**Background**

Data centres often feed four 10 Gb/s servers from one 40 Gb/s switch port. Their technicians need a direct-attach copper breakout cable with one QSFP+ plug and four SFP+ plugs. We plan to make 50,000 a year.

**Goals**

- Each SFP+ plug reaches a port 2.5 m away along the cable route.
- Each lane carries 10.3 Gb/s each way. Cable and board tracks hold 100 ohm within 10.
- The host can identify every plug over its two-wire bus.
- The whole cable draws at most 0.1 W at 3.3 V.
- Every plug comes out live, without tools, by a straight pull on its own tab. The pull to unlatch is at most 30 N (QSFP+) or 12.5 N (SFP+).
- A latched plug withstands 125 N (QSFP+) or 90 N (SFP+) on its cable.
- Ex-works cost is at most 20 euros.

**Constraints**

- QSFP+ cage (SFF-8661): plug 18.35 x 8.5 mm, 52.4 mm from shoulder to tip. Stop face 4.2 mm from the tip; two sprung side flaps catch shoulders 29.6 mm behind it. Card edge 16.4 mm wide, 19 contacts a side.
- SFP+ cage (SFF-8432): plug 13.55 x 8.55 mm, 47.5 mm from stop to tip. A sprung tongue catches a fixed post under the plug, 2.65 x 2.6 mm and 0.65 mm high, its shoulder 45 mm from the tip. Card edge 9.2 mm wide, 10 contacts a side.
- Both card edges are 1.0 mm thick within 0.1, with contacts at 0.8 mm.
- SFP+ ports may stand side by side at 14.25 mm, all filled.
- With the rack door shut, 80 mm is free in front of the ports for plugs, tabs and turning cables.
- Dry indoor air, 0 to 70 °C.

We assemble and test cables, and mould plastics in house. Regular suppliers offer machining, extrusion, pressing, etching, die casting, wire forming, rubber, plating, printing, circuit boards and standard hardware.

# The design

**What the ports and the rack demand**

The cages fix the front of each plug. I am free behind the shoulder, inside the boundaries, and along the cable. Three loads matter: 125 N or 90 N on a latched plug's cable, the pull on a tab, and bending where the legs leave the plugs. The first must never reach a solder joint.

**Four legs all the way**

Four lanes each way need eight pairs. I put two shielded pairs in each of four 4.5 mm legs, which run from the wide plug to the narrow ones. The alternative is one trunk with a splitter box. With the same section, the trunk is about 9 mm thick. I allow the legs a 30 mm bend radius, or 6.7 diameters; the trunk would then need 60 mm. The QSFP boot ends 33.6 mm from the port, so the trunk would reach 33.6 + 60 + 4.5 = 98 mm, past the 80 mm allowed. It would also add a piece.

The legs are nominally 3 m long, which leaves slack for dressing. Amplifiers would allow thinner wire, but even 50 mW for each of eight channels makes 0.4 W. I therefore choose passive 30 AWG twinax.

**Ten small castings**

Each plug has two shells, so a cable has ten and a year's output 500,000. Machined at two minutes each and a euro a minute, they would use up the whole 20 euros. Hot-chamber zinc casting forms the pockets, ribs, hooks and screw bosses in one shot. It asks for 1 degree of draft on the end faces, 1 to 3 degrees in most cores, and slides for the side features. The shells are nickel plated.

Each pair of shells hooks together at the front and closes with two M1.6 x 8 screws at the rear. The SFP rear block is 13.9 mm wide, to pass its neighbours.

**Freeing two side flaps**

The QSFP cage's flaps sit in pockets 1.5 mm deep. Something must lift them from inside, within the plug's width. I use one piece of 0.4 mm stainless spring strip, with two arms in 0.6 mm side grooves and a bridge between them. Each arm's tip is a 21 degree ramp. A 2.8 mm pull raises the flap 2.8 x tan 21° = 1.1 mm, to within 0.1 mm of the shell's side. A 0.3 mm chamfer on the shoulder then lets the flap slide off.

A lug on each arm ends the stroke against the cover. The ramps are only 1.6 x 0.4 mm in section; how far they bend under the flaps is to be tested.

The tab is TPU, moulded over the strip's tails. Its two rails are 2.2 x 2.7 mm and carry 30 N at an average of 2.5 MPa.

**Pushing a tongue off a fixed post**

The SFP cage's tongue must be pushed down past a 0.65 mm post. Short prongs that bend, rooted just behind the post, are the obvious answer, but they have only about 7.1 mm of free length. Even 0.3 mm strip, bent by 0.9 mm, would see 1.5 x 190,000 x 0.3 x 0.9 / 7.1² = 1,530 MPa, too much for hard stainless strip.

So nothing bends. The slider is stiff, 0.6 mm thick, and rocks on a lip. Its toes ride down 24 degree ramps in the base as it moves back 3 mm. They drop 3 x tan 24° = 1.3 mm on a lever of 16.6 mm, which is 4.6 degrees, or about 4.2 after play. At the post, 12.7 mm from the lip, that is 0.9 mm.

A 0.3 mm stainless keeper plate carries the lip, covers slider and spring, and stops the stroke. Its wings lie under the heads of the shell screws, so it needs no fasteners of its own. The slider, its keeper and the QSFP slider all come from progressive dies.

One coil spring serves both plugs: 0.22 mm wire, 1.5 mm across, 16 active coils. At 0.61 N/mm and 1.3 mm of preload it gives 0.8 N at rest, and 2.5 to 2.6 N at full pull. There are two in the QSFP plug and one in each SFP plug.

**Keeping the pull out of the solder**

The braid of each leg is folded back over its jacket and crimped. At the SFP end this takes a soft brass sleeve with a flange. The flange bears on a half ring in the base, from 6.0 to 6.8 mm across, about 4 mm². 90 N makes 22 MPa. The latch post's shoulder, 2.6 x 0.65 mm, sees 53 MPa if the tongue bears on all of it.

At the QSFP end, one square ferrule closes round all four braids. Its end bears on about 10 mm² of a wall in the base, so 125 N makes 12 MPa.

The shells grip sleeve and ferrule only on a 0.6 mm land in line with the screws, so the grip can't prop the nose open. It also bonds the braid to the shells. On the SFP plug, a collar of 0.1 mm spring strip with 18 fingers carries the shield on to the cage.

Hot-melt polyamide is moulded round the solder joints at low pressure. An EVA hot melt would be cheaper but softens too near 70 °C. TPE boots, moulded over the legs, spread the bending.

**Boards and identity**

The boards are 1.0 mm FR4. Ribs in the base enter a notch in each side, and the slot between the ledges is 1.1 mm, which the thickest board just fills. The castings' tolerance must keep it from coming out narrower, or such a board strains the shells. Each is to carry an identity memory (chips and tracks aren't drawn); on the QSFP board a gate lets it answer only when the host selects the plug. Signal pairs run over ground planes to the pads where the twinax is soldered.

**Bought pieces**

Twinax, screws, chips and heat-shrink marker sleeves are standard. A sleeve on each leg marks the lane. Polyester labels lie flush in 0.1 mm recesses.

**Building it around the cable**

1. Populate the boards and mould the tabs on their sliders.
2. Cut the legs. Thread on the marker sleeves, then the SFP tabs, then the crimp sleeves and ferrule; each SFP tab is a closed ring and can't go on later.
3. Strip, crimp, mould the boots, solder, then mould the hot melt.
4. QSFP: lay slider, springs, board, ferrule and boot in the base. Hook in the cover, swing it shut and drive two screws.
5. SFP: lay board and sleeve in the base and close the cover. Slide the release up the leg, add spring and keeper, and drive two screws. Push the collar on from the nose.
6. Label, test and coil.

**Check against the brief**

- Reach of 2.5 m: the shortest leg is estimated at 2.88 m; to be measured.
- 10.3 Gb/s and 100 ohm within 10: the impedance is missed by estimate, and the data rate is to be tested. The wide fingers and solder pads are the weak spot, at an estimated 85 to 110 ohm over a short length. The low end misses 90 ohm by 5, so before the boards are released the ground plane must be opened under those that come out low. Which ones, and how wide the openings should be, has still to be worked out, as they may cost some crosstalk between pairs. The model doesn't have these openings yet.
- Identity: a memory is planned in every plug; to be tested with hosts.
- Power: estimated at about 0.02 W, or 6 mA at 3.3 V; to be measured.
- Live removal by a straight pull: provided on all five plugs; to be tested in live hosts.
- Unlatching force: to be tested. The SFP slider is estimated at 11 N dry, with friction of 0.45, against 12.5 N. That margin is thin, and comes from a stiff slider on ramps. If the test goes over, toes and ramps must get a dry lubricant film.
- 125 N and 90 N: the bearing faces worked out above see at most 53 MPa, where die-cast zinc yields at about 210 MPa, but the crimps' grip and the cages' latches are to be tested.
- Cage and card sizes: met as drawn, with bodies of 18.35 x 8.5 and 13.55 x 8.55 mm, latch shoulders 33.8 and 45 mm from the tips, and card edges 16.4 and 9.2 mm wide; castings and boards are to be gauged.
- 14.25 mm pitch: met, with 0.35 mm between rear blocks.
- 80 mm in front: met only if the QSFP legs turn away from their tab, where they need 33.6 + 30 + 4.5 + 2.25 = 70 mm. Turned toward it, they must first clear it and can need more than 80 mm. The buyer has still to say whether they can always be dressed the other way; if not, the QSFP tab must be shortened. An SFP leg needs 30.5 + 30 + 2.25 = 63 mm. Turned toward its tab, it can start to bend 9.4 mm before the tab's end and needs 49.5 - 9.4 + 30 + 2.25 = 72 mm. The QSFP tab reaches 60 mm when pulled.
- 0 to 70 °C: to be tested. Nothing is sealed against water, which dry air allows.
- 20 euros: not costed; suppliers' prices and our assembly time have to be added up before dies are ordered. Cast shells, passive legs, one spring and one screw for both plugs, and the keeper without its own screws serve it.

One more point is open: a keeper formed too high leaves the SFP slider a few tenths short of home. What that costs the latch, and the tolerance on the keeper's height, must be worked out before release.

design.py (build123d, millimetres) builds the pieces and their assembly, and ends with product, the parts list, where each made piece names the folder of its shop programs. Its other words: bodies: what moves as one, the first standing still; joins: how the copies of a body hold; joints: a tree, each at 0 in the pose drawn; flexible: thin and springy; stops: copies that meet at the end of a range; followers: pushed along until they touch; springs: their two ends; cables: drawn only; order: each copy with the way it comes from, and how far; show: about six seconds of the product at work; set: formed after fitting; pushed: stays until it is moved on; yearly: how many are made in a year; spec: the ratings, loads, sizes and flows of such a product; turn: leaves its place by turning; tools: tool points with their payload. Part 1 of 2:

FILE: design.py
"""QSFP+ to 4 x SFP+ passive copper breakout cable.

Each plug is drawn with its tip at y = 0 and its cable toward +y. The SFP plug stands upright,
its underside at z = 0; the QSFP plug lies on its back, its top face at z = 0.
"""
from math import atan2, copysign, cos, degrees, radians, sin, tan

from build123d import *


SIDES, CUT, KEEP = (1, -1), Mode.SUBTRACT, Mode.INTERSECT
DRAFT, CORE_DRAFT, SHALLOW_DRAFT, EDGE_R, PLAY = 1, 2, 3, 0.3, 0.1
LEAN = tan(radians(DRAFT))
WALL, CORE_R, ROOM_R, FLOOR_R = 0.8, 0.5, 0.8, 0.35  # inside the castings
CABLE_D, WIRE_D, DRAIN_D = 4.5, 0.7, 0.25  # bought 30 AWG twinax, two shielded pairs in a leg
BRAID_D = CABLE_D + 0.4  # over the braid where it is folded back on the jacket
CRIMP_L, LAND_L, LAND_GRIP = 1.8, 0.6, 0.08  # a crimped ring; the land by which the shells grip a sleeve and bond its braid
CARD_T, CARD_RISE, PITCH = 1.0, 2.25, 0.8  # card edges, SFF-8662 and SFF-8071
CARD_SLOT = CARD_T + PLAY  # takes the thickest card, which lies on the ledges toward the module's underside
CARD_END, SOLDER_Y, POT_Y = 27, 23, (21.2, 27.8)  # hot melt covers the solder joints and stripped ends
NOTCH_Y, NOTCH_L, NOTCH_DEEP = 16, 2, 1  # ribs of the base locate each card
SCREW_D, SCREW_L, HEAD_D, HEAD_H, SCREW_HOLE, HEAD_HOLE = 1.6, 8, 3.2, 1.3, 1.7, 3.5
TAP_DRILL, THREAD_SPARE, DRILL_SPARE = 1.25, 0.6, 0.6  # past the screw's tip, and past the thread
SPRING_D, SPRING_WIRE, SPRING_COILS, SPRING_L, SPRING_FREE = 1.5, 0.22, 16, 8, 9.3
SPRING_ROOM, SPIGOT_W, SPIGOT_L, LEAD_IN = SPRING_D + 2 * PLAY, 0.75, 1.1, 0.3  # a spigot of the SFP slider enters its spring
LABEL_T, LABEL_R, BAND_D, BAND_L = 0.1, 0.8, 5.1, 7
GRIP_RIBS, GRIP_PITCH, GRIP_H = 8, 1.8, 0.25

# QSFP+ shells, SFF-8661
Q_W, Q_H, Q_SHOULDER, Q_LEN = 18.35, 8.5, 52.4, 68
Q_BLOCK, Q_SLOPE = (-2.8, 10), 1.2  # the rear block's z range, and the run of its sloping front
Q_STOP, Q_RECESS_W, Q_RECESS_H = 4.2, 15.6, 1.3
Q_LATCH, Q_EDGE, Q_CARD_W, Q_CARD_Z = Q_STOP + 29.6, Q_STOP - 2.5, 16.4, Q_H - CARD_RISE
Q_MOUTH, Q_PLATE, Q_LIP_W, Q_LIP_Y, Q_LIP_T = 8, 2.2, 14, 2.5, 0.65  # a plate and a lip guard the card
Q_PIP = (6.3, 3.5, 1.4, 0.5)  # x, y, diameter, height
Q_SEAM_FRONT, Q_SEAM, Q_AXIS = 3.3, 5, 3.8
Q_HOOK_Y, Q_HOOK_Z, Q_HOOK_SLANT, Q_HOOK_ROOM, Q_SWING = 11.4, 1.4, 0.9, 0.5, 6
Q_SCREW, Q_SCREW_Z = (6.8, 57.2), Q_BLOCK[1] - HEAD_H - PLAY
Q_LABEL = (15.6, 14.5, 39.5)  # width, from, to
Q_ROOMS = [(8.4, 9.5, 29.6), (6.9, 28.6, 44.5), (5.8, 43.5, 55)]  # half width, from, to
Q_BOOT_ROOM, Q_LEDGE = (7.6, 62.2, 64.5), (12, 20.6)
# QSFP+ release
Q_SHEET, Q_GROOVE, Q_STROKE, Q_ARM_Z, Q_KNEE = 0.4, 0.6, 2.8, (1.7, 6.9), 39  # the groove's depth and the stroke
Q_POCKET, Q_POCKET_Y, Q_TIP_Z, Q_BEND_R = 1.5, (30.6, 43.5), (3.4, 5), 4 * Q_SHEET  # spring strip needs wide bends
Q_RAMP = [(8.9, 31), (7.8, 33.9)]  # (x, y): 21 degrees, from just inside the shell's side to the pocket's floor
Q_LET_GO = (0.3, 0.5)  # depth and length of the shoulder's chamfer, over which a lifted flap slides off
Q_SPRING_Y, Q_TANG_ANGLE = 47.6, 45  # the spring lies behind the arm
Q_SLIT_Y, Q_SLIT_W, Q_SLIT_R = (45.4, 48.4), 0.5, 0.7  # a C-shaped slit frees a tang in each arm
Q_BRIDGE, Q_LUG = (64, 67.8), (Q_LATCH + WALL, 35.9, 7.6)  # a lug keeps each arm in and stops it: from, to, top
Q_JOGGLE, Q_TAIL_END, Q_KEY = (68.3, 69.5, 0.6), 72.8, (71.4, 1.3)  # from, to, offset; y and diameter
Q_TAB_W, Q_TAB_Y, Q_TAB_END, Q_TAB_Z, Q_TAB_R, Q_TAB_LEAN = 19, 68.4, 110, Q_BLOCK[0] + PLAY, 4, 4  # the posts' fronts lean, in degrees
Q_RAIL, Q_BAND, Q_POST_R, Q_PAD_Y, Q_PAD_R, Q_PAD_T, Q_RIBS = 2.2, 2.7, 1.2, 96, 6, 1.2, 6  # the pad's front edge curves round the legs
Q_POST = [(Q_TAB_Y + PLAY, 7.8), (73, 7.8), (74.4, 6), (75.6, Q_TAB_Z + Q_BAND)]  # the posts' upper edge, (y, z)
Q_WAVE = [(80, Q_TAB_Z), (86, -2.1), (93, -1), (99, -1.8), (105, -3.9), (Q_TAB_END, -4.4)]  # the underside of rails and pad, (y, z)
# QSFP+ cable end
Q_BOOT = [(Q_LEN, 12, 10.6), (78, 11.4, 11.2), (86, 10.4, 10.4)]  # y, width, height
Q_NECK, Q_SEAT, Q_FLANGE_W, Q_FLANGE_H, Q_FLANGE_Y = 10.4, 10.2, 14.4, 10.8, 62.5
FERRULE_W, FERRULE_WALL, FERRULE_FLAT, FERRULE_Y = 10.5, 0.5, 5, (54.6, 61)  # as the crimp die closes it
FERRULE_TUBE = 2 * (BRAID_D + PLAY + FERRULE_WALL)  # the square tube as it slips over the four braids
Q_CRIMPS, Q_CRIMP_DEEP, Q_ANCHOR, Q_ANCHOR_ROOM = (55.8, 58.6), 0.2, 9.4, 0.5  # the legs' opening in the wall behind the ferrule
Q_POT_W, Q_POT_Z, Q_GATHER = 15.8, (3.9, 7.6), 0.5  # the pairs are gathered inward in the hot melt, to pass the latch pockets' walls

# SFP+ shells, SFF-8432
S_W, S_H, S_STOP, S_LEN, S_BLOCK_W, S_BLOCK = 13.55, 8.55, 47.5, 58, 13.9, (-1.4, 10.6)
S_OPEN, S_OPEN_W, S_EDGE, S_TONGUE_W = 10.4, 12, 3.2, 9.2
S_LATCH, S_POST_L, S_POST_W, S_POST_H = 45, 2.65, 2.6, 0.65
S_NOSE_TOP, S_NOSE_UNDER, S_NOSE_DROP, S_NOSE_ROOF = 5.7, 4.5, 1.3, 6.3
S_STEP, S_WAIST, S_AXIS = 32.8, 37.5, 5.3  # the seam steps up to the cable's axis; the collar lies in the waist
S_PANEL_Y, S_PANEL_Z, S_PANEL_DEEP = 7.2, (4.5, 6.8), 0.1  # a sunk panel in each side
S_LABEL, S_UNDER_PANEL = (10.6, 7.5, 36), (10, 12, 35)  # width, from, to
S_SCREW, S_SCREW_Z = (4.85, 55), -PLAY  # sunk in the underside, on both sides of the latch plate
S_HOOK_X, S_HOOK_Y, S_HOOK_Z, S_SWING = 4.95, 11.9, 0.75, 6  # the cover's lugs hook under the base's front corners
S_CARD_W, S_CARD_Y, S_RIBS, S_RIB_T = 11, 12, (13, 20), 1.2
S_ROOM, S_DECK_Y, S_DECK, S_SADDLE = 5.75, 35.6, 2, 49.2
COLLAR_T, COLLAR_R, COLLAR_LAP, FINGER_W, FINGER_PITCH, FINGER_Y = 0.1, 0.5, 4.45, 1.4, 1.95, 43.2
FINGER, FINGER_ROOM = [(FINGER_Y, 0), (43.4, 0), (46.4, 0.4), (47.3, 0.3)], 0.15  # y, rise; the waist sinks under the fingers, so they bend freely
BARB = [(36.5, -0.45), (37.3, 0), (S_WAIST + PLAY, 0)]  # on each lip; it keeps the collar from staying behind in the cage
# SFP+ release: a stiff slider that rocks on the keeper's lip, so that its prongs push the cage's tongue off the post
S_SHEET, S_STROKE, S_FORK_W, S_ROOF, S_PIVOT = 0.6, 3, 5, 0.7, 55.7
S_TOE, S_KNEE, S_TOE_ANGLE, S_ROCK, S_BEND_R = 38.1, 41.5, 24, 4.6, 4 * S_SHEET  # the prongs' toes ride down ramps in the base
S_EAR_X, S_EAR_Y, S_LEDGE = 3.1, (49.1, 50.1), (50.6, -0.6)  # ears ride on the keeper's flanges, whose edges fall away to (y, z)
S_SPRING_Y, S_PEG_L, S_PEG_Z, S_WINDOW_W = 48.4, 0.8, -0.8, 2.25
KEEPER_T, KEEPER_W, KEEPER_WING, KEEPER_WING_R, KEEPER_LIP_W = 0.3, 13.2, 3.7, 1.2, 4.2  # a sheet-metal plate, flush under the rear block
DIMPLE_Y, DIMPLE_D, DIMPLE_H = 53.4, 1.2, 0.3  # guides the spring's middle
S_BAR_Y, S_BAR_W, S_KEY = (59.4, 63), 11.6, (4.2, 1.2)  # key holes: x, diameter
S_TAB_Y, S_TAB_END, S_TAB_R, S_RAIL, S_PAD_Y, S_PAD_SINK = 58.6, 97, 2.5, 1.7, 79, 0.5
S_YOKE, S_YOKE_GAP = (63.8, -1, 1.35), 4  # round the slider's bar: end, underside, top; open under the boot
S_TAB_TOP = [(S_TAB_Y, 3.6), (63.5, 4.8), (70, 9.3), (S_PAD_Y, 11.6)]  # edges of the tab's arms, (y, z)
S_TAB_UNDER = [S_YOKE[:2], (66.5, 1.8), (69.5, 5), (73.5, 8), (S_PAD_Y, 9.2)]
# SFP+ cable end
S_BOOT = [(4, S_LEN), (3.5, 72), (3, 74), (2.9, 78)]  # radius, y
GROOVES, GROOVE_Y, GROOVE_PITCH, GROOVE_W, GROOVE_R, SPINE = 5, 61.2, 2.3, 1, 2.95, 1.2
SLEEVE_D, SLEEVE_BORE, SLEEVE_END, SLEEVE_FLANGE_D, SLEEVE_FLANGE_T = 5.9, BRAID_D + 2 * PLAY, 60.5, 6.8, 0.6
S_CRIMPS, S_CRIMP_DEEP, S_FLANGE_ROOM = (51, 53.4, 59.2), 0.25, 0.3  # two rings close on the braid, the last keys the boot
S_POT_W, S_POT_Z = 9.4, (1.4, 4.8)

# Signal fingers as (plus, minus). Each leg's QSFP transmit and receive pair; the SFP receive and transmit pair
Q_ROW, Q_PAIRS = 19, [((36, 37), (17, 18)), ((3, 2), (22, 21)), ((33, 34), (14, 15)), ((6, 5), (25, 24))]
S_ROW, S_PAIRS = 10, ((13, 12), (18, 19))

Q_AT, Q_TURN, Q_TILT = (-73, 2.5), 36, atan2(-Q_BLOCK[0], Q_SHOULDER)
S_AT, S_TURN, S_TILT, S_SPACING, S_STAGGER = (19.5, 3), -36, atan2(-S_BLOCK[0], S_STOP - S_NOSE_UNDER), 15.2, 9.4
QSFP = Location(Q_AT, Q_TURN) * Rot(degrees(Q_TILT), 0, 0)
SFPS = [Location(S_AT, S_TURN) * Pos(k * S_SPACING, k * S_STAGGER, -S_NOSE_UNDER * sin(S_TILT)) * Rot(degrees(S_TILT), 0, 0) for k in range(4)]
# The 3 m legs lie four abreast in a coil, each turn a little ahead of the one below, with a tail to each plug through (x, y, z, heading, climb)
COIL, COIL_R, COIL_FROM, COIL_STEP, COIL_STEPS, COIL_CROSS = Location((-16, 151), -8), (87, 72), 124, 45, 42, 24.5  # five turns
COIL_LANE, COIL_BANK, COIL_RISE, COIL_LEAN = 4.7, 0.35, 4.9, (1.8, -8.6)  # from leg to leg, and its slope; from turn to turn, upward and in (x, y)
Q_TAIL = [(-136, 94, 15, 105, 17), (-132.5, 122, 24, 59, 15), (-102, 148, 31, 28, 4)]
S_TAILS = [[(72, 175, 2.55, -48), (91, 139, 2.55, -76), (85, 95, 5.5, -116, 4)], [(76, 178, 2.55, -45), (99, 144, 2.55, -70), (98, 93, 5.5, -111, 4)],
           [(81, 180, 2.55, -43), (105, 145, 2.55, -66), (110, 90, 6, -99, 4)], [(90, 179, 2.55, -43), (116.5, 141, 2.55, -64), (126.5, 86, 6.5, -91, 4)]]


def pad(x, y, z, draft=0, r=0, mode=Mode.ADD):
    """A block over the ranges x and y that runs from z[0] to z[1], narrowing by its draft."""
    ends = []
    for level in z:
        less = 2 * abs(level - z[0]) * tan(radians(draft))
        with BuildSketch(Plane.XY.offset(level)) as plan, Locations((sum(x) / 2, sum(y) / 2)):
            size = abs(x[1] - x[0]) - less, y[1] - y[0] - less
            RectangleRounded(*size, r - less / 2) if r else Rectangle(*size)
        ends.append(plan.sketch)
    loft(ends, ruled=True, mode=mode)


def room(w, y, z, draft=CORE_DRAFT):
    """A cored room, open at z[0], with draft and a rounded floor."""
    with BuildPart(mode=Mode.PRIVATE) as core:
        pad(span(w), y, z, draft, ROOM_R)
        fillet(core.faces().sort_by(Axis.Z)[-(z[1] > z[0])].edges(), FLOOR_R)
    add(core.part, mode=CUT)


def pads(x, y, z, *more, **how):
    """The same block on both sides of the plug."""
    for s in SIDES:
        pad((s * x[0], s * x[1]), y, z, *more, **how)


def across(profile, x, mode=Mode.ADD):
    """A side profile of (y, z) corners, from x[0] to x[1]."""
    with BuildSketch(Plane.YZ.offset(min(x))) as side:
        with BuildLine():
            Polyline(*profile, close=True)
        make_face()
    extrude(side.sketch, abs(x[1] - x[0]), (1, 0, 0), mode=mode)


def along(w, h, r, z, y, x=0, mode=Mode.ADD):
    """A rounded section about (x, z), from y[0] to y[1]."""
    with BuildSketch(Plane.XZ.offset(-y[0])) as section, Locations((x, z)):
        if 2 * r < min(w, h):
            RectangleRounded(w, h, r)
        else:
            SlotOverall(w, h) if w > h else Circle(r)
    extrude(section.sketch, y[1] - y[0], (0, 1, 0), mode=mode)


def strip(middle, t, r, plane, width, mode=Mode.ADD):
    """Sheet t thick along a middle line with bends of inside radius r, extruded off the plane."""
    with BuildSketch(plane) as edge:
        with BuildLine():
            FilletPolyline(*middle, radius=r + t / 2)
        trace(line_width=t)
    extrude(edge.sketch, width, plane.z_dir, mode=mode)


def bores(spot, d, z):
    """A hole on each side of the plug, from z[0] to z[1]."""
    with Locations(*[(s * spot[0], spot[1], sum(z) / 2) for s in SIDES]):
        Cylinder(d / 2, abs(z[1] - z[0]), mode=CUT)


def tapped(spot, seam, seat):
    """Blind holes in the seam's face for the two screws whose heads bear at seat."""
    way = 1 if seam > seat else -1
    end = seat + way * (SCREW_L + THREAD_SPARE)
    bores(spot, SCREW_D, (seam, end))
    bores(spot, TAP_DRILL, (seam, end + way * DRILL_SPARE))


def sleeve_seat(w, flat, z, y, screw):
    """Only a narrow land in line with the screws grips a crimped sleeve, so it can't prop the shells open"""
    land = around(screw[1], LAND_L)
    for size, part in ((w + PLAY, (y[0], land[0])), (w - LAND_GRIP, land), (w + PLAY, (land[1], y[1]))):
        along(size, size, (size - flat) / 2, z, part, mode=CUT)


def crimped(d, crimps, deep):
    """The (radius, y) corners of crimped rings in a wall that is d across."""
    return [(d / 2 - sunk, y + k * CRIMP_L / 6) for y in crimps for k, sunk in ((-3, 0), (-1, deep), (1, deep), (3, 0))]


def span(w):
    return -w / 2, w / 2


def around(middle, w):
    return middle - w / 2, middle + w / 2


def label_seat(label, face):
    """A recess as deep as a label is thick."""
    pad(span(label[0] + 4 * PLAY), (label[1] - 2 * PLAY, label[2] + 2 * PLAY), around(face, 2 * LABEL_T), r=LABEL_R, mode=CUT)


def make_label(label):
    with BuildPart() as sticker:
        pad(span(label[0]), label[1:], (0, LABEL_T), r=LABEL_R)
    return sticker.part


def make_card(edge, tongue_w, shoulder, w):
    with BuildPart() as card:
        with BuildSketch():
            for width, y in ((tongue_w, edge), (w, shoulder)):
                with Locations((0, y)):
                    Rectangle(width, CARD_END - y, align=(Align.CENTER, Align.MIN))
            with Locations((w / 2, NOTCH_Y), (-w / 2, NOTCH_Y)):
                RectangleRounded(2 * NOTCH_DEEP, NOTCH_L, CORE_R, mode=CUT)
        extrude(amount=CARD_T)
    return card.part


def make_pot(w, z, card):
    """Hot melt, moulded over the soldered wires and round the card's rear edge"""
    with BuildPart() as pot:
        along(w, z[1] - z[0], CORE_R, sum(z) / 2, POT_Y)
        add(card, mode=CUT)
    return pot.part


def card_ribs(w, z):
    pads((w / 2 - NOTCH_DEEP + PLAY, w / 2), around(NOTCH_Y, NOTCH_L - 2 * PLAY), (z, z + CARD_T - PLAY), r=0.4)


def finger_x(pin, row):
    """Where a finger lies across its card: 1 to row underneath, the rest on top, running back and half a pitch aside."""
    k = pin - 1 if pin <= row else 2 * row - pin
    shift = PITCH / 4 * (1 if pin > row else -1)
    return ((row - 1) / 2 - k) * PITCH + shift


# ---------------------------------------------------------------- QSFP+ plug

def qsfp_housing(keep):
    """The outside of both shells, cut down to the one that lies toward z = keep."""
    low, high = Q_BLOCK
    half, groove = Q_W / 2, Q_W / 2 - Q_GROOVE
    lip = Q_H - Q_LIP_T
    with BuildPart() as housing:
        along(Q_W, Q_H, EDGE_R, Q_H / 2, (0, Q_SHOULDER))
        along(Q_W, high - low, EDGE_R, (low + high) / 2, (Q_SHOULDER, Q_LEN))
        across([(0, 0), (Q_SHOULDER, 0), (Q_SHOULDER - low * LEAN, low), (Q_LEN, low), (Q_LEN - (Q_SEAM - low) * LEAN, Q_SEAM),
                (Q_LEN, high), (Q_SHOULDER + Q_SLOPE, high), (Q_SHOULDER, Q_H), (Q_LIP_Y, Q_H), (Q_LIP_Y, lip),
                (Q_MOUTH - lip * LEAN, lip), (Q_MOUTH, Q_PLATE), (0, Q_PLATE)], span(Q_W), KEEP)
        across([(0, Q_SEAM_FRONT), (Q_LATCH, Q_SEAM_FRONT), (Q_LATCH + PLAY, Q_SEAM), (Q_LEN, Q_SEAM), (Q_LEN, keep), (0, keep)], span(Q_W), KEEP)
        # grooves for the slider's arms, and pockets for the cage's latch flaps
        arm = Q_ARM_Z[0] - PLAY, Q_ARM_Z[1] + PLAY
        pads((groove, half), (Q_LATCH, Q_LEN), arm, mode=CUT)
        pads((half - Q_POCKET, half), (Q_LATCH, Q_POCKET_Y[1]), arm, mode=CUT)
        pads((half - Q_POCKET, half), (Q_POCKET_Y[0], Q_LATCH), (Q_SEAM_FRONT, Q_TIP_Z[1] + PLAY), mode=CUT)
        with BuildSketch(Plane.XY.offset(arm[0])):
            Polygon((half, Q_LATCH - Q_LET_GO[1]), (half, Q_LATCH), (half - Q_LET_GO[0], Q_LATCH), align=None)
            mirror(about=Plane.YZ)
        extrude(amount=arm[1] - arm[0], dir=(0, 0, 1), mode=CUT)
        # seats for the ferrule, the legs and the boot's neck
        sleeve_seat(FERRULE_W, FERRULE_FLAT, Q_AXIS, (FERRULE_Y[0] - 2 * PLAY, FERRULE_Y[1] + Q_ANCHOR_ROOM * (keep > Q_SEAM)), Q_SCREW)
        for w, y in ((Q_ANCHOR, FERRULE_Y[1]), (Q_SEAT, Q_FLANGE_Y)):
            along(w, w, (w - CABLE_D) / 2, Q_AXIS, (y, Q_LEN), mode=CUT)
    return housing.part


def qsfp_rooms(floor, block_floor, draft):
    for (half, *y), seam in zip(Q_ROOMS, (Q_SEAM_FRONT, Q_SEAM_FRONT if floor > Q_SEAM else Q_SEAM, Q_SEAM)):
        room(2 * half, y, (seam, floor), draft)
    room(2 * Q_BOOT_ROOM[0], Q_BOOT_ROOM[1:], (Q_SEAM, block_floor))


Q_NOTCH = [(Q_MOUTH - Q_HOOK_ROOM, Q_SEAM_FRONT), (Q_MOUTH - Q_HOOK_ROOM, Q_HOOK_Z - Q_HOOK_ROOM), (Q_HOOK_Y, Q_HOOK_Z - Q_HOOK_ROOM),
           (Q_HOOK_Y, Q_HOOK_Z), (Q_HOOK_Y - Q_HOOK_SLANT, Q_SEAM_FRONT)]

def make_qsfp_base():
    low, half, card = Q_BLOCK[0], Q_W / 2, Q_CARD_Z - CARD_T
    inner, bulkhead = Q_ROOMS[0][:2]
    with BuildPart() as base:
        add(qsfp_housing(low))
        qsfp_rooms(WALL, Q_AXIS - Q_FLANGE_H / 2, SHALLOW_DRAFT)
        # the cage's stop tab meets the end of this recess
        pad(span(Q_RECESS_W), (-1, Q_STOP), (0, Q_RECESS_H), r=CORE_R, mode=CUT)
        with Locations(*[(s * Q_PIP[0], Q_PIP[1], Q_PLATE) for s in SIDES]):
            Cone(Q_PIP[2] / 2, Q_PIP[2] / 3, Q_PIP[3], align=(Align.CENTER, Align.CENTER, Align.MIN))
        # bulkhead, ledges and ribs for the card
        pad(span(Q_CARD_W), (Q_MOUTH, bulkhead), (Q_SEAM_FRONT, card - 3 * PLAY), CORE_DRAFT)
        ledge, top = Q_CARD_W / 2 - NOTCH_DEEP, Q_CARD_Z - CARD_SLOT
        pads((ledge - 3 * PLAY, inner + 2 * PLAY), (Q_LEDGE[0] - 2 * PLAY, Q_LEDGE[1] + 2 * PLAY), (WALL, Q_SEAM_FRONT), CORE_DRAFT)
        pads((ledge - PLAY, inner - PLAY), Q_LEDGE, (Q_SEAM_FRONT, top), CORE_DRAFT)
        card_ribs(Q_CARD_W, top)
        # dovetail notches for the cover's hooks
        for s in SIDES:
            across(Q_NOTCH, (s * Q_CARD_W / 2, s * half), CUT)
        # pockets as deep as the springs, with a lead-in at the rear
        front, end, floor = Q_SLIT_Y[0], Q_SPRING_Y + SPRING_L, Q_SEAM - SPRING_ROOM
        for s in SIDES:
            across([(front, Q_SEAM), (front, floor), (end, floor), (end, Q_SEAM - LEAD_IN), (end + LEAD_IN, Q_SEAM)],
                   (s * (Q_SPRING_X - SPRING_ROOM / 2), s * half), CUT)
        # rebate for the slider's bridge, which rests against its end
        rebate = Q_BRIDGE[0], Q_LEN
        with BuildPart(mode=CUT):
            pad(span(Q_W), rebate, (low, Q_ARM_Z[0]))
            along(Q_W - 2 * Q_GROOVE, Q_H, Q_BEND_R, low + Q_GROOVE + Q_H / 2, rebate, mode=CUT)
        tapped(Q_SCREW, Q_SEAM, Q_SCREW_Z)
    return base.part


def make_qsfp_cover():
    high, half, roof = Q_BLOCK[1], Q_W / 2, Q_H - WALL
    inner, hook = Q_ROOMS[0][0], Q_HOOK_Y - PLAY
    with BuildPart() as cover:
        add(qsfp_housing(high))
        qsfp_rooms(roof, Q_AXIS + Q_FLANGE_H / 2, CORE_DRAFT)
        pads((Q_LIP_W / 2, half), (0, Q_MOUTH - (Q_H - Q_LIP_T) * LEAN), (Q_H - Q_LIP_T, Q_H), mode=CUT)
        pad(span(2 * inner), (0, Q_LEDGE[0]), (Q_SEAM_FRONT, Q_CARD_Z + 4 * PLAY), CORE_DRAFT, mode=CUT)
        pads((Q_CARD_W / 2 - NOTCH_DEEP, inner), Q_LEDGE, (roof, Q_CARD_Z))
        for s in SIDES:
            across([(Q_MOUTH, Q_SEAM_FRONT), (Q_MOUTH, Q_HOOK_Z), (hook, Q_HOOK_Z), (hook - Q_HOOK_SLANT, Q_SEAM_FRONT)], (s * inner, s * half))
        # the slider's lugs run behind a lip, to the end of these slots
        pads((half - Q_POCKET, half - Q_GROOVE - PLAY / 2), (Q_LUG[0] - 2 * PLAY, Q_LUG[1] + Q_STROKE), (Q_SEAM, Q_LUG[2] + PLAY), mode=CUT)
        bores(Q_SCREW, SCREW_HOLE, (Q_SEAM, high))
        bores(Q_SCREW, HEAD_HOLE, (Q_SCREW_Z, high))
        label_seat(Q_LABEL, Q_H)
    return cover.part


Q_ARM_X = Q_W / 2 - Q_SHEET / 2 - PLAY / 2
Q_SPRING_X, Q_SPRING_Z = Q_ARM_X - Q_SHEET / 2 - SPRING_ROOM / 2, Q_SEAM - SPRING_ROOM / 2
# The middle line of an arm, seen from above: release ramp, latch pocket, side, joggle, tail
Q_ARM = [*Q_RAMP, (Q_ARM_X, Q_KNEE), (Q_ARM_X, Q_JOGGLE[0]), (Q_ARM_X - Q_JOGGLE[2], Q_JOGGLE[1]), (Q_ARM_X - Q_JOGGLE[2], Q_TAIL_END)]
Q_BRIDGE_Z = Q_BLOCK[0] + PLAY + Q_SHEET / 2
# The tang leans in, so that its edge bears across the middle of the spring's end coil
Q_TANG_X, Q_TANG_Y = Q_SPRING_X - Q_SHEET / 2 * cos(radians(Q_TANG_ANGLE)), Q_SPRING_Y - Q_SHEET / 2 * sin(radians(Q_TANG_ANGLE))
Q_TANG = [(Q_ARM_X, Q_SLIT_Y[0]), (Q_ARM_X, Q_TANG_Y - (Q_ARM_X - Q_TANG_X) / tan(radians(Q_TANG_ANGLE))), (Q_TANG_X, Q_TANG_Y)]
Q_ARM_SIDE = [(Q_POCKET_Y[0], Q_TIP_Z[1]), (Q_LUG[0], Q_TIP_Z[1]), (Q_LUG[0], Q_LUG[2]), Q_LUG[1:], (Q_LUG[1], Q_ARM_Z[1]), (Q_TAIL_END, Q_ARM_Z[1]),
              (Q_TAIL_END, Q_ARM_Z[0]), (Q_LUG[0], Q_ARM_Z[0]), (Q_LUG[0], Q_TIP_Z[0]), (Q_POCKET_Y[0], Q_TIP_Z[0])]


def make_qsfp_slider():
    low, half = Q_ARM_Z[0], Q_W / 2
    with BuildPart() as slider:
        strip(Q_ARM, Q_SHEET, Q_BEND_R, Plane.XY, Q_H)
        across(Q_ARM_SIDE, (0, half), KEEP)
        with BuildSketch(Plane.YZ) as slit:
            with Locations((sum(Q_SLIT_Y) / 2, Q_SPRING_Z)):
                Rectangle(Q_SLIT_Y[1] - Q_SLIT_Y[0], SPRING_D + 2 * Q_SLIT_W)
            fillet(slit.vertices().group_by(Axis.X)[-1], Q_SLIT_R)
        extrude(amount=half, mode=CUT)
        strip(Q_TANG, Q_SHEET, Q_BEND_R, Plane.XY.offset(Q_SPRING_Z - SPRING_D / 2), SPRING_D)
        with Locations(Plane.YZ.offset(Q_ARM_X) * Pos(Q_KEY[0], sum(Q_ARM_Z) / 2)):  # keys the pull tab
            Cylinder(Q_KEY[1] / 2, Q_H, mode=CUT)
        strip([(0, Q_BRIDGE_Z), (Q_ARM_X, Q_BRIDGE_Z), (Q_ARM_X, low)], Q_SHEET, Q_BEND_R, Plane.XZ.offset(-Q_BRIDGE[1]), Q_BRIDGE[1] - Q_BRIDGE[0])
        mirror(about=Plane.YZ)
    return slider.part


def wave(low, high, mode=Mode.ADD):
    """The layer between two heights over the QSFP tab's curved underside."""
    with BuildSketch(Plane.YZ) as side:
        with BuildLine():
            under, over = (Spline(*[(y, z + rise) for y, z in Q_WAVE], tangents=((1, 0), (1, 0))) for rise in (low, high))
            for end in (0, 1):
                Line(under @ end, over @ end)
        make_face()
    extrude(side.sketch, Q_TAB_W / 2, both=True, mode=mode)


Q_TAB_FRONT = [(Q_TAB_Y, sum(Q_ARM_Z) / 2), (Q_TAB_Y + (sum(Q_ARM_Z) / 2 - Q_TAB_Z) * tan(radians(Q_TAB_LEAN)), Q_TAB_Z)]


def make_qsfp_tab():
    low, top, opening, start = Q_WAVE[-1][1], Q_POST[0][1], Q_TAB_W - 2 * Q_RAIL, Q_WAVE[0][0]
    with BuildPart() as tab:
        across([*Q_TAB_FRONT[::-1], *Q_POST, (start, Q_TAB_Z + Q_BAND), Q_WAVE[0]], span(Q_TAB_W))
        wave(0, Q_BAND)
        fillet(tab.edges().filter_by(Axis.X).filter_by_position(Axis.Y, Q_POST[1][0], Q_POST[-1][0]), Q_POST_R)
        pad(span(Q_TAB_W), (Q_SHOULDER, Q_TAB_END), (low, top + 1), DRAFT / 2, Q_TAB_R, KEEP)
        pad(span(opening), (Q_SHOULDER, Q_TAB_END - Q_RAIL), (top + 1, low), DRAFT / 2, Q_TAB_R - Q_RAIL, CUT)
        with BuildPart():
            wave(0, Q_PAD_T)
            pad(span(opening), (Q_PAD_Y - Q_PAD_R, Q_TAB_END - Q_RAIL / 2), (low, top), mode=KEEP)
            pad(span(opening), (start, Q_PAD_Y), (low, top), r=Q_PAD_R, mode=CUT)
        with BuildPart():
            for k in range(Q_RIBS):
                pad(span(opening - 2 * Q_RAIL), around(Q_PAD_Y + (k + 1) * GRIP_PITCH, WALL), (low, top))
            wave(Q_PAD_T / 2, Q_PAD_T + GRIP_H, mode=KEEP)
        add(make_qsfp_slider(), mode=CUT)
    return tab.part


Q_LEGS = [(x * CABLE_D / 2, z * CABLE_D / 2) for x, z in ((-1, 1), (-1, -1), (1, 1), (1, -1))]


def bundle(y, mode=Mode.ADD):
    """The four legs, two over two, and the room between them."""
    for x, z in Q_LEGS:
        along(CABLE_D, CABLE_D, CABLE_D / 2, Q_AXIS + z, y, x, mode)
    pad(span(1.5 * CABLE_D), y, around(Q_AXIS, 1.5 * CABLE_D), mode=mode)


def make_qsfp_boot():
    r = CABLE_D / 2
    with BuildPart() as boot:
        for y, w, h in Q_BOOT:
            with BuildSketch(Plane.XZ.offset(-y)), Locations((0, Q_AXIS)):
                RectangleRounded(w, h, h / 2 - r)
        loft()
        along(Q_NECK, Q_NECK, Q_NECK / 2 - r, Q_AXIS, (Q_FLANGE_Y, Q_LEN))
        # this flange keeps the boot in the shells
        along(Q_FLANGE_W, Q_FLANGE_H, Q_NECK / 2 - r, Q_AXIS, (Q_FLANGE_Y, Q_BOOT_ROOM[2] - 2 * PLAY))
        bundle((Q_FLANGE_Y, Q_BOOT[-1][0]), CUT)
    return boot.part


def make_qsfp_ferrule(width=FERRULE_W, ends=FERRULE_Y, crimps=Q_CRIMPS):
    """Crimped on the four folded-back braids; its rear end takes a pull on the legs into the base"""
    with BuildPart() as ferrule:
        for w, mode in ((width, Mode.ADD), (width - 2 * FERRULE_WALL, CUT)):
            for r, y in ((w / 2, ends[0]), *crimped(w, crimps, Q_CRIMP_DEEP), (w / 2, ends[1])):
                with BuildSketch(Plane.XZ.offset(-y)):
                    RectangleRounded(2 * r, 2 * r, r - FERRULE_FLAT / 2)
            loft(ruled=True, mode=mode)
    return ferrule.part


def make_qsfp_card():
    return make_card(Q_EDGE, Q_CARD_W, Q_EDGE, Q_CARD_W)


Q_CARD = Location((0, 0, Q_CARD_Z), (0, 180, 0))


def make_qsfp_overmould():
    return make_pot(Q_POT_W, Q_POT_Z, Q_CARD * make_qsfp_card())


# ---------------------------------------------------------------- SFP+ plug

SUNK = COLLAR_T + FINGER_ROOM


def sfp_housing(keep):
    """The outside of both shells, cut down to the one that lies toward z = keep."""
    low, high = S_BLOCK
    with BuildPart() as housing:
        along(S_W, S_H, EDGE_R, S_H / 2, (0, S_WAIST))
        along(S_W - 2 * COLLAR_T, S_H - 2 * COLLAR_T, COLLAR_R, S_H / 2, (S_WAIST, FINGER[1][0]))
        along(S_W - 2 * SUNK, S_H - 2 * SUNK, COLLAR_R, S_H / 2, (S_WAIST, S_STOP))
        along(S_BLOCK_W, high - low, EDGE_R, (low + high) / 2, (S_STOP, S_LEN))
        across([(S_H * LEAN, S_NOSE_DROP), (S_NOSE_UNDER, 0), (S_NOSE_UNDER, low), (S_LEN, low), (S_LEN, WALL), (S_LEN - S_AXIS * LEAN, S_AXIS),
                (S_LEN, high), (S_NOSE_TOP, high), (S_NOSE_TOP, S_H), (0, S_H - S_NOSE_DROP)], span(S_BLOCK_W), KEEP)
        seam = [(S_STEP - S_AXIS * LEAN, low), (S_STEP, S_AXIS), (S_LEN, S_AXIS), (S_LEN, keep)]
        across(seam + [(0, keep), (0, low)] * (keep > S_AXIS), span(S_BLOCK_W), KEEP)
        sleeve_seat(SLEEVE_D, 0, S_AXIS, (S_SADDLE - SLEEVE_FLANGE_T, S_LEN), S_SCREW)
    return housing.part


def make_sfp_cover():
    roof, card, core = S_H - WALL - COLLAR_T, CARD_RISE + CARD_T, S_BLOCK[1] - 1.5 * WALL
    sill, wall = card + 3 * PLAY, S_W / 2 - 4 * PLAY
    with BuildPart() as cover:
        add(sfp_housing(S_BLOCK[1]))
        # open underneath and at the tip for the host's connector
        with BuildSketch(Plane.XZ.offset(-S_OPEN)):
            Rectangle(S_OPEN_W, 2 * S_NOSE_ROOF)
        extrude(amount=S_OPEN, taper=-DRAFT / 2, mode=CUT)
        pad(span(S_OPEN_W), (S_OPEN - 1, S_STEP + 1), (0, sill), DRAFT, mode=CUT)
        pad(span(S_OPEN_W - 2 * sill * LEAN), (S_OPEN + WALL, S_STEP + 1), (sill, roof), DRAFT, mode=CUT)
        room(2 * S_ROOM, (S_STEP, S_SADDLE), (S_AXIS, roof))
        # lugs that hold the base's front up
        pads((S_HOOK_X, wall), (S_OPEN, S_HOOK_Y), (0, S_HOOK_Z))
        pads((S_HOOK_X - 2 * PLAY, wall), (S_OPEN + PLAY, S_RIBS[0]), (roof, sill), DRAFT)
        # ribs that hold the card down, and cores in the rear block
        for y in S_RIBS:
            pads((S_CARD_W / 2 - NOTCH_DEEP, wall), around(y, S_RIB_T), (roof, CARD_RISE + CARD_SLOT), DRAFT)
        pad(span(SLEEVE_FLANGE_D + 1), (S_STOP + WALL, S_SADDLE + S_FLANGE_ROOM), (S_AXIS, core), CORE_DRAFT, mode=CUT)
        room(SLEEVE_FLANGE_D, (S_SADDLE + 2 * WALL, S_SCREW[1] - LAND_L), (S_AXIS, core))
        pads((S_W / 2 - S_PANEL_DEEP, S_W / 2), (S_PANEL_Y, S_STEP), S_PANEL_Z, mode=CUT)
        tapped(S_SCREW, S_AXIS, S_SCREW_Z)
        label_seat(S_LABEL, S_H)
    return cover.part


S_MID, S_LIFT = S_ROOF / 2, (S_KNEE - S_TOE) * tan(radians(S_TOE_ANGLE))  # the slider's middle plane, and the rise of its toes
S_PEG_Y = S_SPRING_Y + SPRING_L, S_SPRING_Y + SPRING_L + S_PEG_L
S_PRONG_X, S_CHANNEL_W = S_POST_W / 2 + 2 * PLAY, S_FORK_W + 2 * PLAY

def make_sfp_base():
    low, fork, ramp_top = S_BLOCK[0], S_CHANNEL_W / 2, S_ROOF + S_LIFT
    floor_w = S_OPEN_W - 2 * PLAY
    with BuildPart() as base:
        add(sfp_housing(low))
        # floor between the cover's walls, with bulkhead, ledges and ribs for the card
        pad(span(floor_w), (S_OPEN, S_STEP + 1), (0, CARD_RISE))
        room(S_CARD_W - 2 * NOTCH_DEEP, (S_OPEN + WALL, S_STEP + 2), (CARD_RISE, WALL))
        pad(span(S_TONGUE_W + 2 * PLAY), (0, S_CARD_Y), (CARD_RISE, CARD_RISE - 3 * PLAY), mode=CUT)
        room(S_POT_W + 4 * PLAY, (POT_Y[0] - CORE_R, POT_Y[1] + CORE_R), (CARD_RISE, WALL))
        card_ribs(S_CARD_W, CARD_RISE)
        room(2 * S_ROOM, (S_STEP - 1, S_SADDLE), (S_AXIS, S_DECK))
        room(S_CARD_W - 2 * NOTCH_DEEP, (S_STEP, S_DECK_Y), (CARD_RISE, WALL))
        along(*2 * [SLEEVE_FLANGE_D + 2 * PLAY], SLEEVE_FLANGE_D / 2 + PLAY, S_AXIS, (S_STOP + WALL, S_SADDLE), mode=CUT)
        # rebates for the cover's lugs, with a lead-in
        for s in SIDES:
            across([(S_OPEN, 0), (S_OPEN, S_HOOK_Z + LEAD_IN), (S_OPEN + 2 * LEAD_IN, S_HOOK_Z), (S_HOOK_Y + PLAY, S_HOOK_Z), (S_HOOK_Y + PLAY, 0)],
                   (s * (S_HOOK_X - PLAY), s * S_W / 2), CUT)
        # channel for the keeper and the slider, seats for the keeper's wings, and a ramp over each toe
        pad(span(2 * fork), (S_LATCH, S_STOP), (0, S_ROOF), mode=CUT)
        pad(span(2 * (S_EAR_X + PLAY)), (S_STOP, S_LEN), (low, S_ROOF), mode=CUT)
        pad(span(S_BLOCK_W), around(S_SCREW[1], KEEPER_WING + 2 * PLAY), (low, S_SCREW_Z + KEEPER_T), mode=CUT)
        front = S_TOE - 4 * PLAY
        pad(span(2 * (fork + WALL)), (front - WALL, S_KNEE), (S_DECK, ramp_top + WALL), CORE_DRAFT, CORE_R)
        for s in SIDES:
            across([(S_LATCH, 0), (S_LATCH, S_ROOF), (S_KNEE + PLAY, S_ROOF), (S_TOE + PLAY, ramp_top), (front, ramp_top), (front, 0)],
                   (s * (S_PRONG_X - PLAY), s * fork), CUT)
        pads(around(COLLAR_LAP, FINGER_W + 4 * PLAY), (BARB[0][0] - PLAY, BARB[-1][0]), (0, 2 * PLAY - BARB[0][1]), mode=CUT)  # for the collar's barbs
        # spring groove, and the peg that seats the spring and stops the slider at rest
        pad(span(SPRING_ROOM), (S_SPRING_Y - 2 * PLAY, S_PEG_Y[0]), (S_ROOF, S_MID + SPRING_ROOM / 2), mode=CUT)
        across([(S_PEG_Y[0], S_ROOF), (S_PEG_Y[0], S_PEG_Z + LEAD_IN), (S_PEG_Y[0] + LEAD_IN, S_PEG_Z), (S_PEG_Y[1], S_PEG_Z), (S_PEG_Y[1], S_ROOF)], span(SPRING_D))
        # latch post, SFF-8432
        with BuildPart():
            with BuildSketch(Plane.XY.offset(SUNK)):
                Polygon((-EDGE_R, S_LATCH - S_POST_L), (EDGE_R, S_LATCH - S_POST_L), (S_POST_W / 2, S_LATCH - 4 * PLAY), (S_POST_W / 2, S_LATCH),
                        (-S_POST_W / 2, S_LATCH), (-S_POST_W / 2, S_LATCH - 4 * PLAY), align=None)
            extrude(amount=-S_POST_H - SUNK)
            across([(S_LATCH - S_POST_L, 0), (S_LATCH - S_POST_L / 2, -S_POST_H), (S_LATCH - S_POST_L, -S_POST_H)], span(S_POST_W), CUT)
        bores(S_SCREW, SCREW_HOLE, (low, S_AXIS))
        label_seat(S_UNDER_PANEL, 0)
    return base.part


# The keeper's middle line across a wing and along its lip; the edge of a flange, (y, z)
KEEPER_X, KEEPER_Z, KEEPER_WING_Y = S_CHANNEL_W / 2 + KEEPER_T / 2, S_BLOCK[0] + KEEPER_T / 2, around(S_SCREW[1], KEEPER_WING)
KEEPER_HAT = [(0, KEEPER_Z), (KEEPER_X, KEEPER_Z), (KEEPER_X, S_SCREW_Z + KEEPER_T / 2), (KEEPER_W / 2, S_SCREW_Z + KEEPER_T / 2)]
KEEPER_LIP = [(KEEPER_WING_Y[1], KEEPER_Z), (S_LEN - KEEPER_T / 2, KEEPER_Z), (S_LEN - KEEPER_T / 2, -PLAY)]
KEEPER_LEDGE = [(S_STOP, 0), (S_EAR_Y[0] + PLAY, 0), S_LEDGE, (KEEPER_WING_Y[0], S_LEDGE[1])]


def make_sfp_keeper():
    """Covers the slider and its spring. Its flanges hold the prongs up at rest and lift them on the way back; its wings stop the stroke."""
    low, (front, back), t = S_BLOCK[0], KEEPER_WING_Y, KEEPER_T
    with BuildPart() as keeper:
        strip(KEEPER_HAT[:3], t, t, Plane.XZ.offset(-front), front - S_STOP)
        across([(S_STOP, low), *KEEPER_LEDGE, (front, low)], (0, KEEPER_W / 2), KEEP)
        strip(KEEPER_HAT, t, t, Plane.XZ.offset(-back), KEEPER_WING)
        fillet(keeper.edges().filter_by(Axis.Z).group_by(Axis.X)[-1], KEEPER_WING_R)
        strip(KEEPER_LIP, t, t, Plane.YZ, KEEPER_LIP_W / 2)
        mirror(about=Plane.YZ)
        bores(S_SCREW, SCREW_HOLE, (low, S_ROOF))
        for z, mode in ((low + t, Mode.ADD), (low, CUT)):
            with Locations((0, DIMPLE_Y, z + DIMPLE_H / 2)):
                Cone(DIMPLE_D / 2 + DIMPLE_H, DIMPLE_D / 2, DIMPLE_H, mode=mode)
    return keeper.part


# The slider's middle line from the side; half of its plan, and half of the window round the spring
S_PRONG = [(S_TOE, S_MID + S_LIFT), (S_KNEE, S_MID), (S_BAR_Y[1], S_MID)]
S_SLIDER = [(0, S_LATCH + 2 * PLAY), (S_PRONG_X, S_LATCH + 2 * PLAY), (S_PRONG_X, S_DECK_Y), (S_FORK_W / 2, S_DECK_Y),
            (S_FORK_W / 2, S_EAR_Y[0]), (S_EAR_X, S_EAR_Y[0]), (S_EAR_X, S_EAR_Y[1]), (S_FORK_W / 2, S_EAR_Y[1]),
            (S_FORK_W / 2, S_BAR_Y[0]), (S_BAR_W / 2, S_BAR_Y[0]), (S_BAR_W / 2, S_BAR_Y[1]), (0, S_BAR_Y[1])]
S_WINDOW = [(0, S_SPRING_Y + SPIGOT_L), (SPIGOT_W / 2, S_SPRING_Y + SPIGOT_L), (SPIGOT_W / 2, S_SPRING_Y), (S_WINDOW_W / 2, S_SPRING_Y),
            (SPRING_ROOM / 2, S_PEG_Y[1] + PLAY / 2), (0, S_PEG_Y[1] + PLAY / 2)]


def make_sfp_slider():
    with BuildPart() as slider:
        strip(S_PRONG, S_SHEET, S_BEND_R, Plane.YZ, S_BAR_W / 2)
        with BuildSketch():
            Polygon(*S_SLIDER, align=None)
            Polygon(*S_WINDOW, align=None, mode=CUT)
            with Locations((S_KEY[0], sum(S_BAR_Y) / 2)):  # keys the pull tab
                Circle(S_KEY[1] / 2, mode=CUT)
        extrude(amount=S_H, both=True, mode=KEEP)
        mirror(about=Plane.YZ)
    return slider.part


def make_sfp_tab():
    yoke_y, low, yoke_top = S_YOKE
    top, opening = S_TAB_TOP[-1][1], S_W - 2 * S_RAIL
    with BuildPart() as tab:
        with BuildSketch(Plane.YZ):
            with BuildLine():
                Spline(*S_TAB_TOP, tangents=((1, 0), (1, 0)))
                Polyline(S_TAB_TOP[-1], (S_TAB_END, top), (S_TAB_END, S_TAB_UNDER[-1][1]), S_TAB_UNDER[-1])
                Spline(*S_TAB_UNDER, tangents=((1, 0.3), (1, 0)))
                Polyline(S_TAB_UNDER[0], (S_TAB_Y, low), S_TAB_TOP[0])
            make_face()
        extrude(amount=S_W, both=True)
        pad(span(S_W), (S_STOP, S_TAB_END), (low, top + 1), r=S_TAB_R, mode=KEEP)
        pad(span(opening), (yoke_y, S_PAD_Y), (low, top + 1), r=CORE_R, mode=CUT)
        pad(span(opening), (S_STOP, S_TAB_END - S_RAIL), (top + 1, top - S_PAD_SINK), r=S_TAB_R - S_RAIL, mode=CUT)
        for w, floor in ((opening, yoke_top), (S_YOKE_GAP, S_MID + S_SHEET / 2)):
            pad(span(w), (S_STOP, yoke_y + 1), (floor, top), mode=CUT)
        for k in range(GRIP_RIBS):
            pad(span(opening - S_RAIL), around(S_PAD_Y + (k + 1) * GRIP_PITCH, WALL), (top - S_PAD_SINK, top - S_PAD_SINK + GRIP_H))
        add(make_sfp_slider(), mode=CUT)
    return tab.part


# Rows of fingers round the collar: the middle of each row's face (x, z), its turn about y, the count
COLLAR_ROWS = [((0, S_H), 0, 6), *[((s * S_W / 2, S_H / 2), s * 90, 4) for s in SIDES], *[((s * COLLAR_LAP, 0), 180, 2) for s in SIDES]]
COLLAR_GAP = 2 * COLLAR_LAP - FINGER_PITCH - FINGER_W


def make_finger(line=FINGER):
    with BuildPart() as finger:
        strip([(y, rise - COLLAR_T / 2) for y, rise in line], COLLAR_T, COLLAR_R, Plane.YZ.offset(-FINGER_W / 2), FINGER_W)
    return finger.part


def make_sfp_collar():
    y, finger, barb = (S_WAIST + PLAY, FINGER_Y), make_finger(), make_finger(BARB)
    with BuildPart() as collar:
        along(S_W, S_H, COLLAR_R + COLLAR_T, S_H / 2, y)
        along(S_W - 2 * COLLAR_T, S_H - 2 * COLLAR_T, COLLAR_R, S_H / 2, y, mode=CUT)
        pad(span(COLLAR_GAP), y, (0, 1), mode=CUT)
        for (x, z), turn, count in COLLAR_ROWS:
            with Locations(Location((x, 0, z), (0, turn, 0))), GridLocations(FINGER_PITCH, 0, count, 1):
                add(finger)
        with Locations(*[Location((s * COLLAR_LAP, 0, 0), (0, 180, 0)) for s in SIDES]):
            add(barb)
    return collar.part


def make_sfp_sleeve(crimps=S_CRIMPS):
    """Crimped on the folded-back braid; its flange takes a pull on the leg into the base"""
    start, bore = S_SADDLE - SLEEVE_FLANGE_T, SLEEVE_BORE / 2
    with BuildPart() as sleeve:
        with BuildSketch():
            Polygon((bore, start + LEAD_IN), (bore + LEAD_IN, start), (SLEEVE_FLANGE_D / 2, start), (SLEEVE_FLANGE_D / 2, S_SADDLE), (SLEEVE_D / 2, S_SADDLE),
                    *crimped(SLEEVE_D, crimps, S_CRIMP_DEEP), (SLEEVE_D / 2, SLEEVE_END), (bore, SLEEVE_END),
                    *crimped(SLEEVE_BORE, crimps, S_CRIMP_DEEP)[::-1], align=None)
        revolve(axis=Axis.Y)
    return sleeve.part


def make_sfp_boot():
    with BuildPart() as boot:
        with BuildSketch():
            Polygon((SLEEVE_D / 2, S_LEN), *S_BOOT, (CABLE_D / 2, S_BOOT[-1][1]), (CABLE_D / 2, SLEEVE_END), (SLEEVE_D / 2, SLEEVE_END),
                    *crimped(SLEEVE_D, S_CRIMPS[-1:], S_CRIMP_DEEP)[::-1], align=None)
        revolve(axis=Axis.Y)
        for k in range(GROOVES):
            with BuildSketch(Plane.XZ.offset(-GROOVE_Y - k * GROOVE_PITCH)):
                Circle(S_W / 2)
                Circle(GROOVE_R, mode=CUT)
                Rectangle(S_W, SPINE, mode=CUT)
            extrude(amount=-GROOVE_W, mode=CUT)
    return boot.part


def make_sfp_card():
    return make_card(S_EDGE, S_TONGUE_W, S_CARD_Y, S_CARD_W)


S_CARD = Pos(0, 0, CARD_RISE)


def make_sfp_overmould():
    return make_pot(S_POT_W, S_POT_Z, S_CARD * make_sfp_card())


# ---------------------------------------------------------------- small pieces

def make_tube(d, bore, length):
    with BuildPart() as tube:
        with BuildSketch():
            Circle(d / 2)
            Circle(bore / 2, mode=CUT)
        extrude(amount=length)
    return tube.part


def make_spring():
    return make_tube(SPRING_D, SPRING_D - 2 * SPRING_WIRE, SPRING_L)


def make_screw():
    with BuildPart() as screw:
        Cylinder(HEAD_D / 2, HEAD_H, align=(Align.CENTER, Align.CENTER, Align.MIN))
        fillet(screw.edges().sort_by(Axis.Z)[-1], HEAD_H / 2)
        Cylinder(SCREW_D / 2, SCREW_L, align=(Align.CENTER, Align.CENTER, Align.MAX))
        for w, l in ((SCREW_D, 0.4), (0.4, SCREW_D)):
            pad(span(w), span(l), (HEAD_H, HEAD_H / 2), mode=CUT)
    return screw.part


# ---------------------------------------------------------------- legs and wires

def spot(place, *xyz):
    return list((place * Pos(*xyz)).position)


def way(place, *xyz):
    return list((place * Pos(*xyz)).position - place.position)


def through(place, *xyz, heading=1):
    return ["frame", spot(place, *xyz), way(place, 0, heading, 0)]


def on_floor(x, y, z, heading, climb=0):
    return Location((x, y, z), (0, 0, heading - 90)) * Rot(climb, 0, 0)


Q_JACKET, S_JACKET = FERRULE_Y[0], S_SADDLE - SLEEVE_FLANGE_T  # where the jackets end and the braids fold back


def coil(k, step):
    """A leg's place in the coil. At the crossing the inner two legs pass over the outer two, so all are about equally long."""
    t, layer = radians(COIL_FROM - step * COIL_STEP), (COIL_STEPS - 1 - step) * COIL_STEP / 360
    out = ((k + 2 * (step < COIL_CROSS)) % 4 - 1.5) * COIL_LANE
    over = copysign(COIL_RISE / 2, k - 1.5) * (abs(step - COIL_CROSS) < 1)
    a, b = (r + out for r in COIL_R)
    z = CABLE_D / 2 + max(layer * COIL_RISE + out * COIL_BANK * sin(t) + over, 0)
    return COIL * on_floor(a * cos(t) + layer * COIL_LEAN[0], b * sin(t) + layer * COIL_LEAN[1], z, degrees(atan2(-b * cos(t), a * sin(t))))


def leg(k):
    x, z = Q_LEGS[k]
    points = [through(QSFP, x, y, Q_AXIS + z) for y in (Q_JACKET, Q_BOOT[-1][0])]
    for at, roll in zip(Q_TAIL, map(radians, (0, 15, 60))):  # two over two, they roll out to four abreast
        points.append(through(on_floor(*at), x + (x + z) * sin(roll), 0, z * cos(roll)))
    points += [through(coil(k, step), 0, 0, 0) for step in range(COIL_STEPS)]
    points += [through(on_floor(*at), 0, 0, 0) for at in S_TAILS[k]]
    points += [through(SFPS[k], 0, y, S_AXIS, heading=-1) for y in (S_BOOT[-1][1], S_JACKET)]
    return {"d": CABLE_D, "finish": "black rubber", "through": points}


def pair(plug, card, pins, row, jacket, gather=0):
    """Two signal wires and the drain, from their solder pads through the hot melt into the jacket"""
    face = 1 if pins[0] > row else -1
    xs = [finger_x(pin, row) for pin in pins]
    middle, wires = sum(xs) / 2, []
    for x, d, finish in [*((x, WIRE_D, "white plastic") for x in xs), (middle - copysign(1.5 * PITCH, middle), DRAIN_D, "tin")]:
        off = (x - middle) * (d == WIRE_D)
        potted = (x, SOLDER_Y), (x - copysign(gather, middle), POT_Y[1])
        points = [through(plug * card, *xy, CARD_T / 2 + face * (CARD_T + d) / 2) for xy in potted]
        wires.append({"d": d, "finish": finish, "through": points + [through(plug, jacket[0] + off, jacket[1], jacket[2] + face * WIRE_D / 2)]})
    return wires


cables = [leg(k) for k in range(4)]
for k, (x, z) in enumerate(Q_LEGS):
    for q_pins, s_pins in zip(Q_PAIRS[k], S_PAIRS):
        cables += pair(QSFP, Q_CARD, q_pins, Q_ROW, (x, Q_JACKET, Q_AXIS + z), Q_GATHER)
        cables += pair(SFPS[k], S_CARD, s_pins, S_ROW, (0, S_JACKET, S_AXIS + (s_pins == S_PAIRS[0]) * WIRE_D - WIRE_D))

Q_SPRINGS = [QSFP * Location((s * Q_SPRING_X, Q_SPRING_Y, Q_SPRING_Z), (-90, 0, 0)) for s in SIDES]
S_SPRINGS = [p * Location((0, S_SPRING_Y, S_MID), (-90, 0, 0)) for p in SFPS]
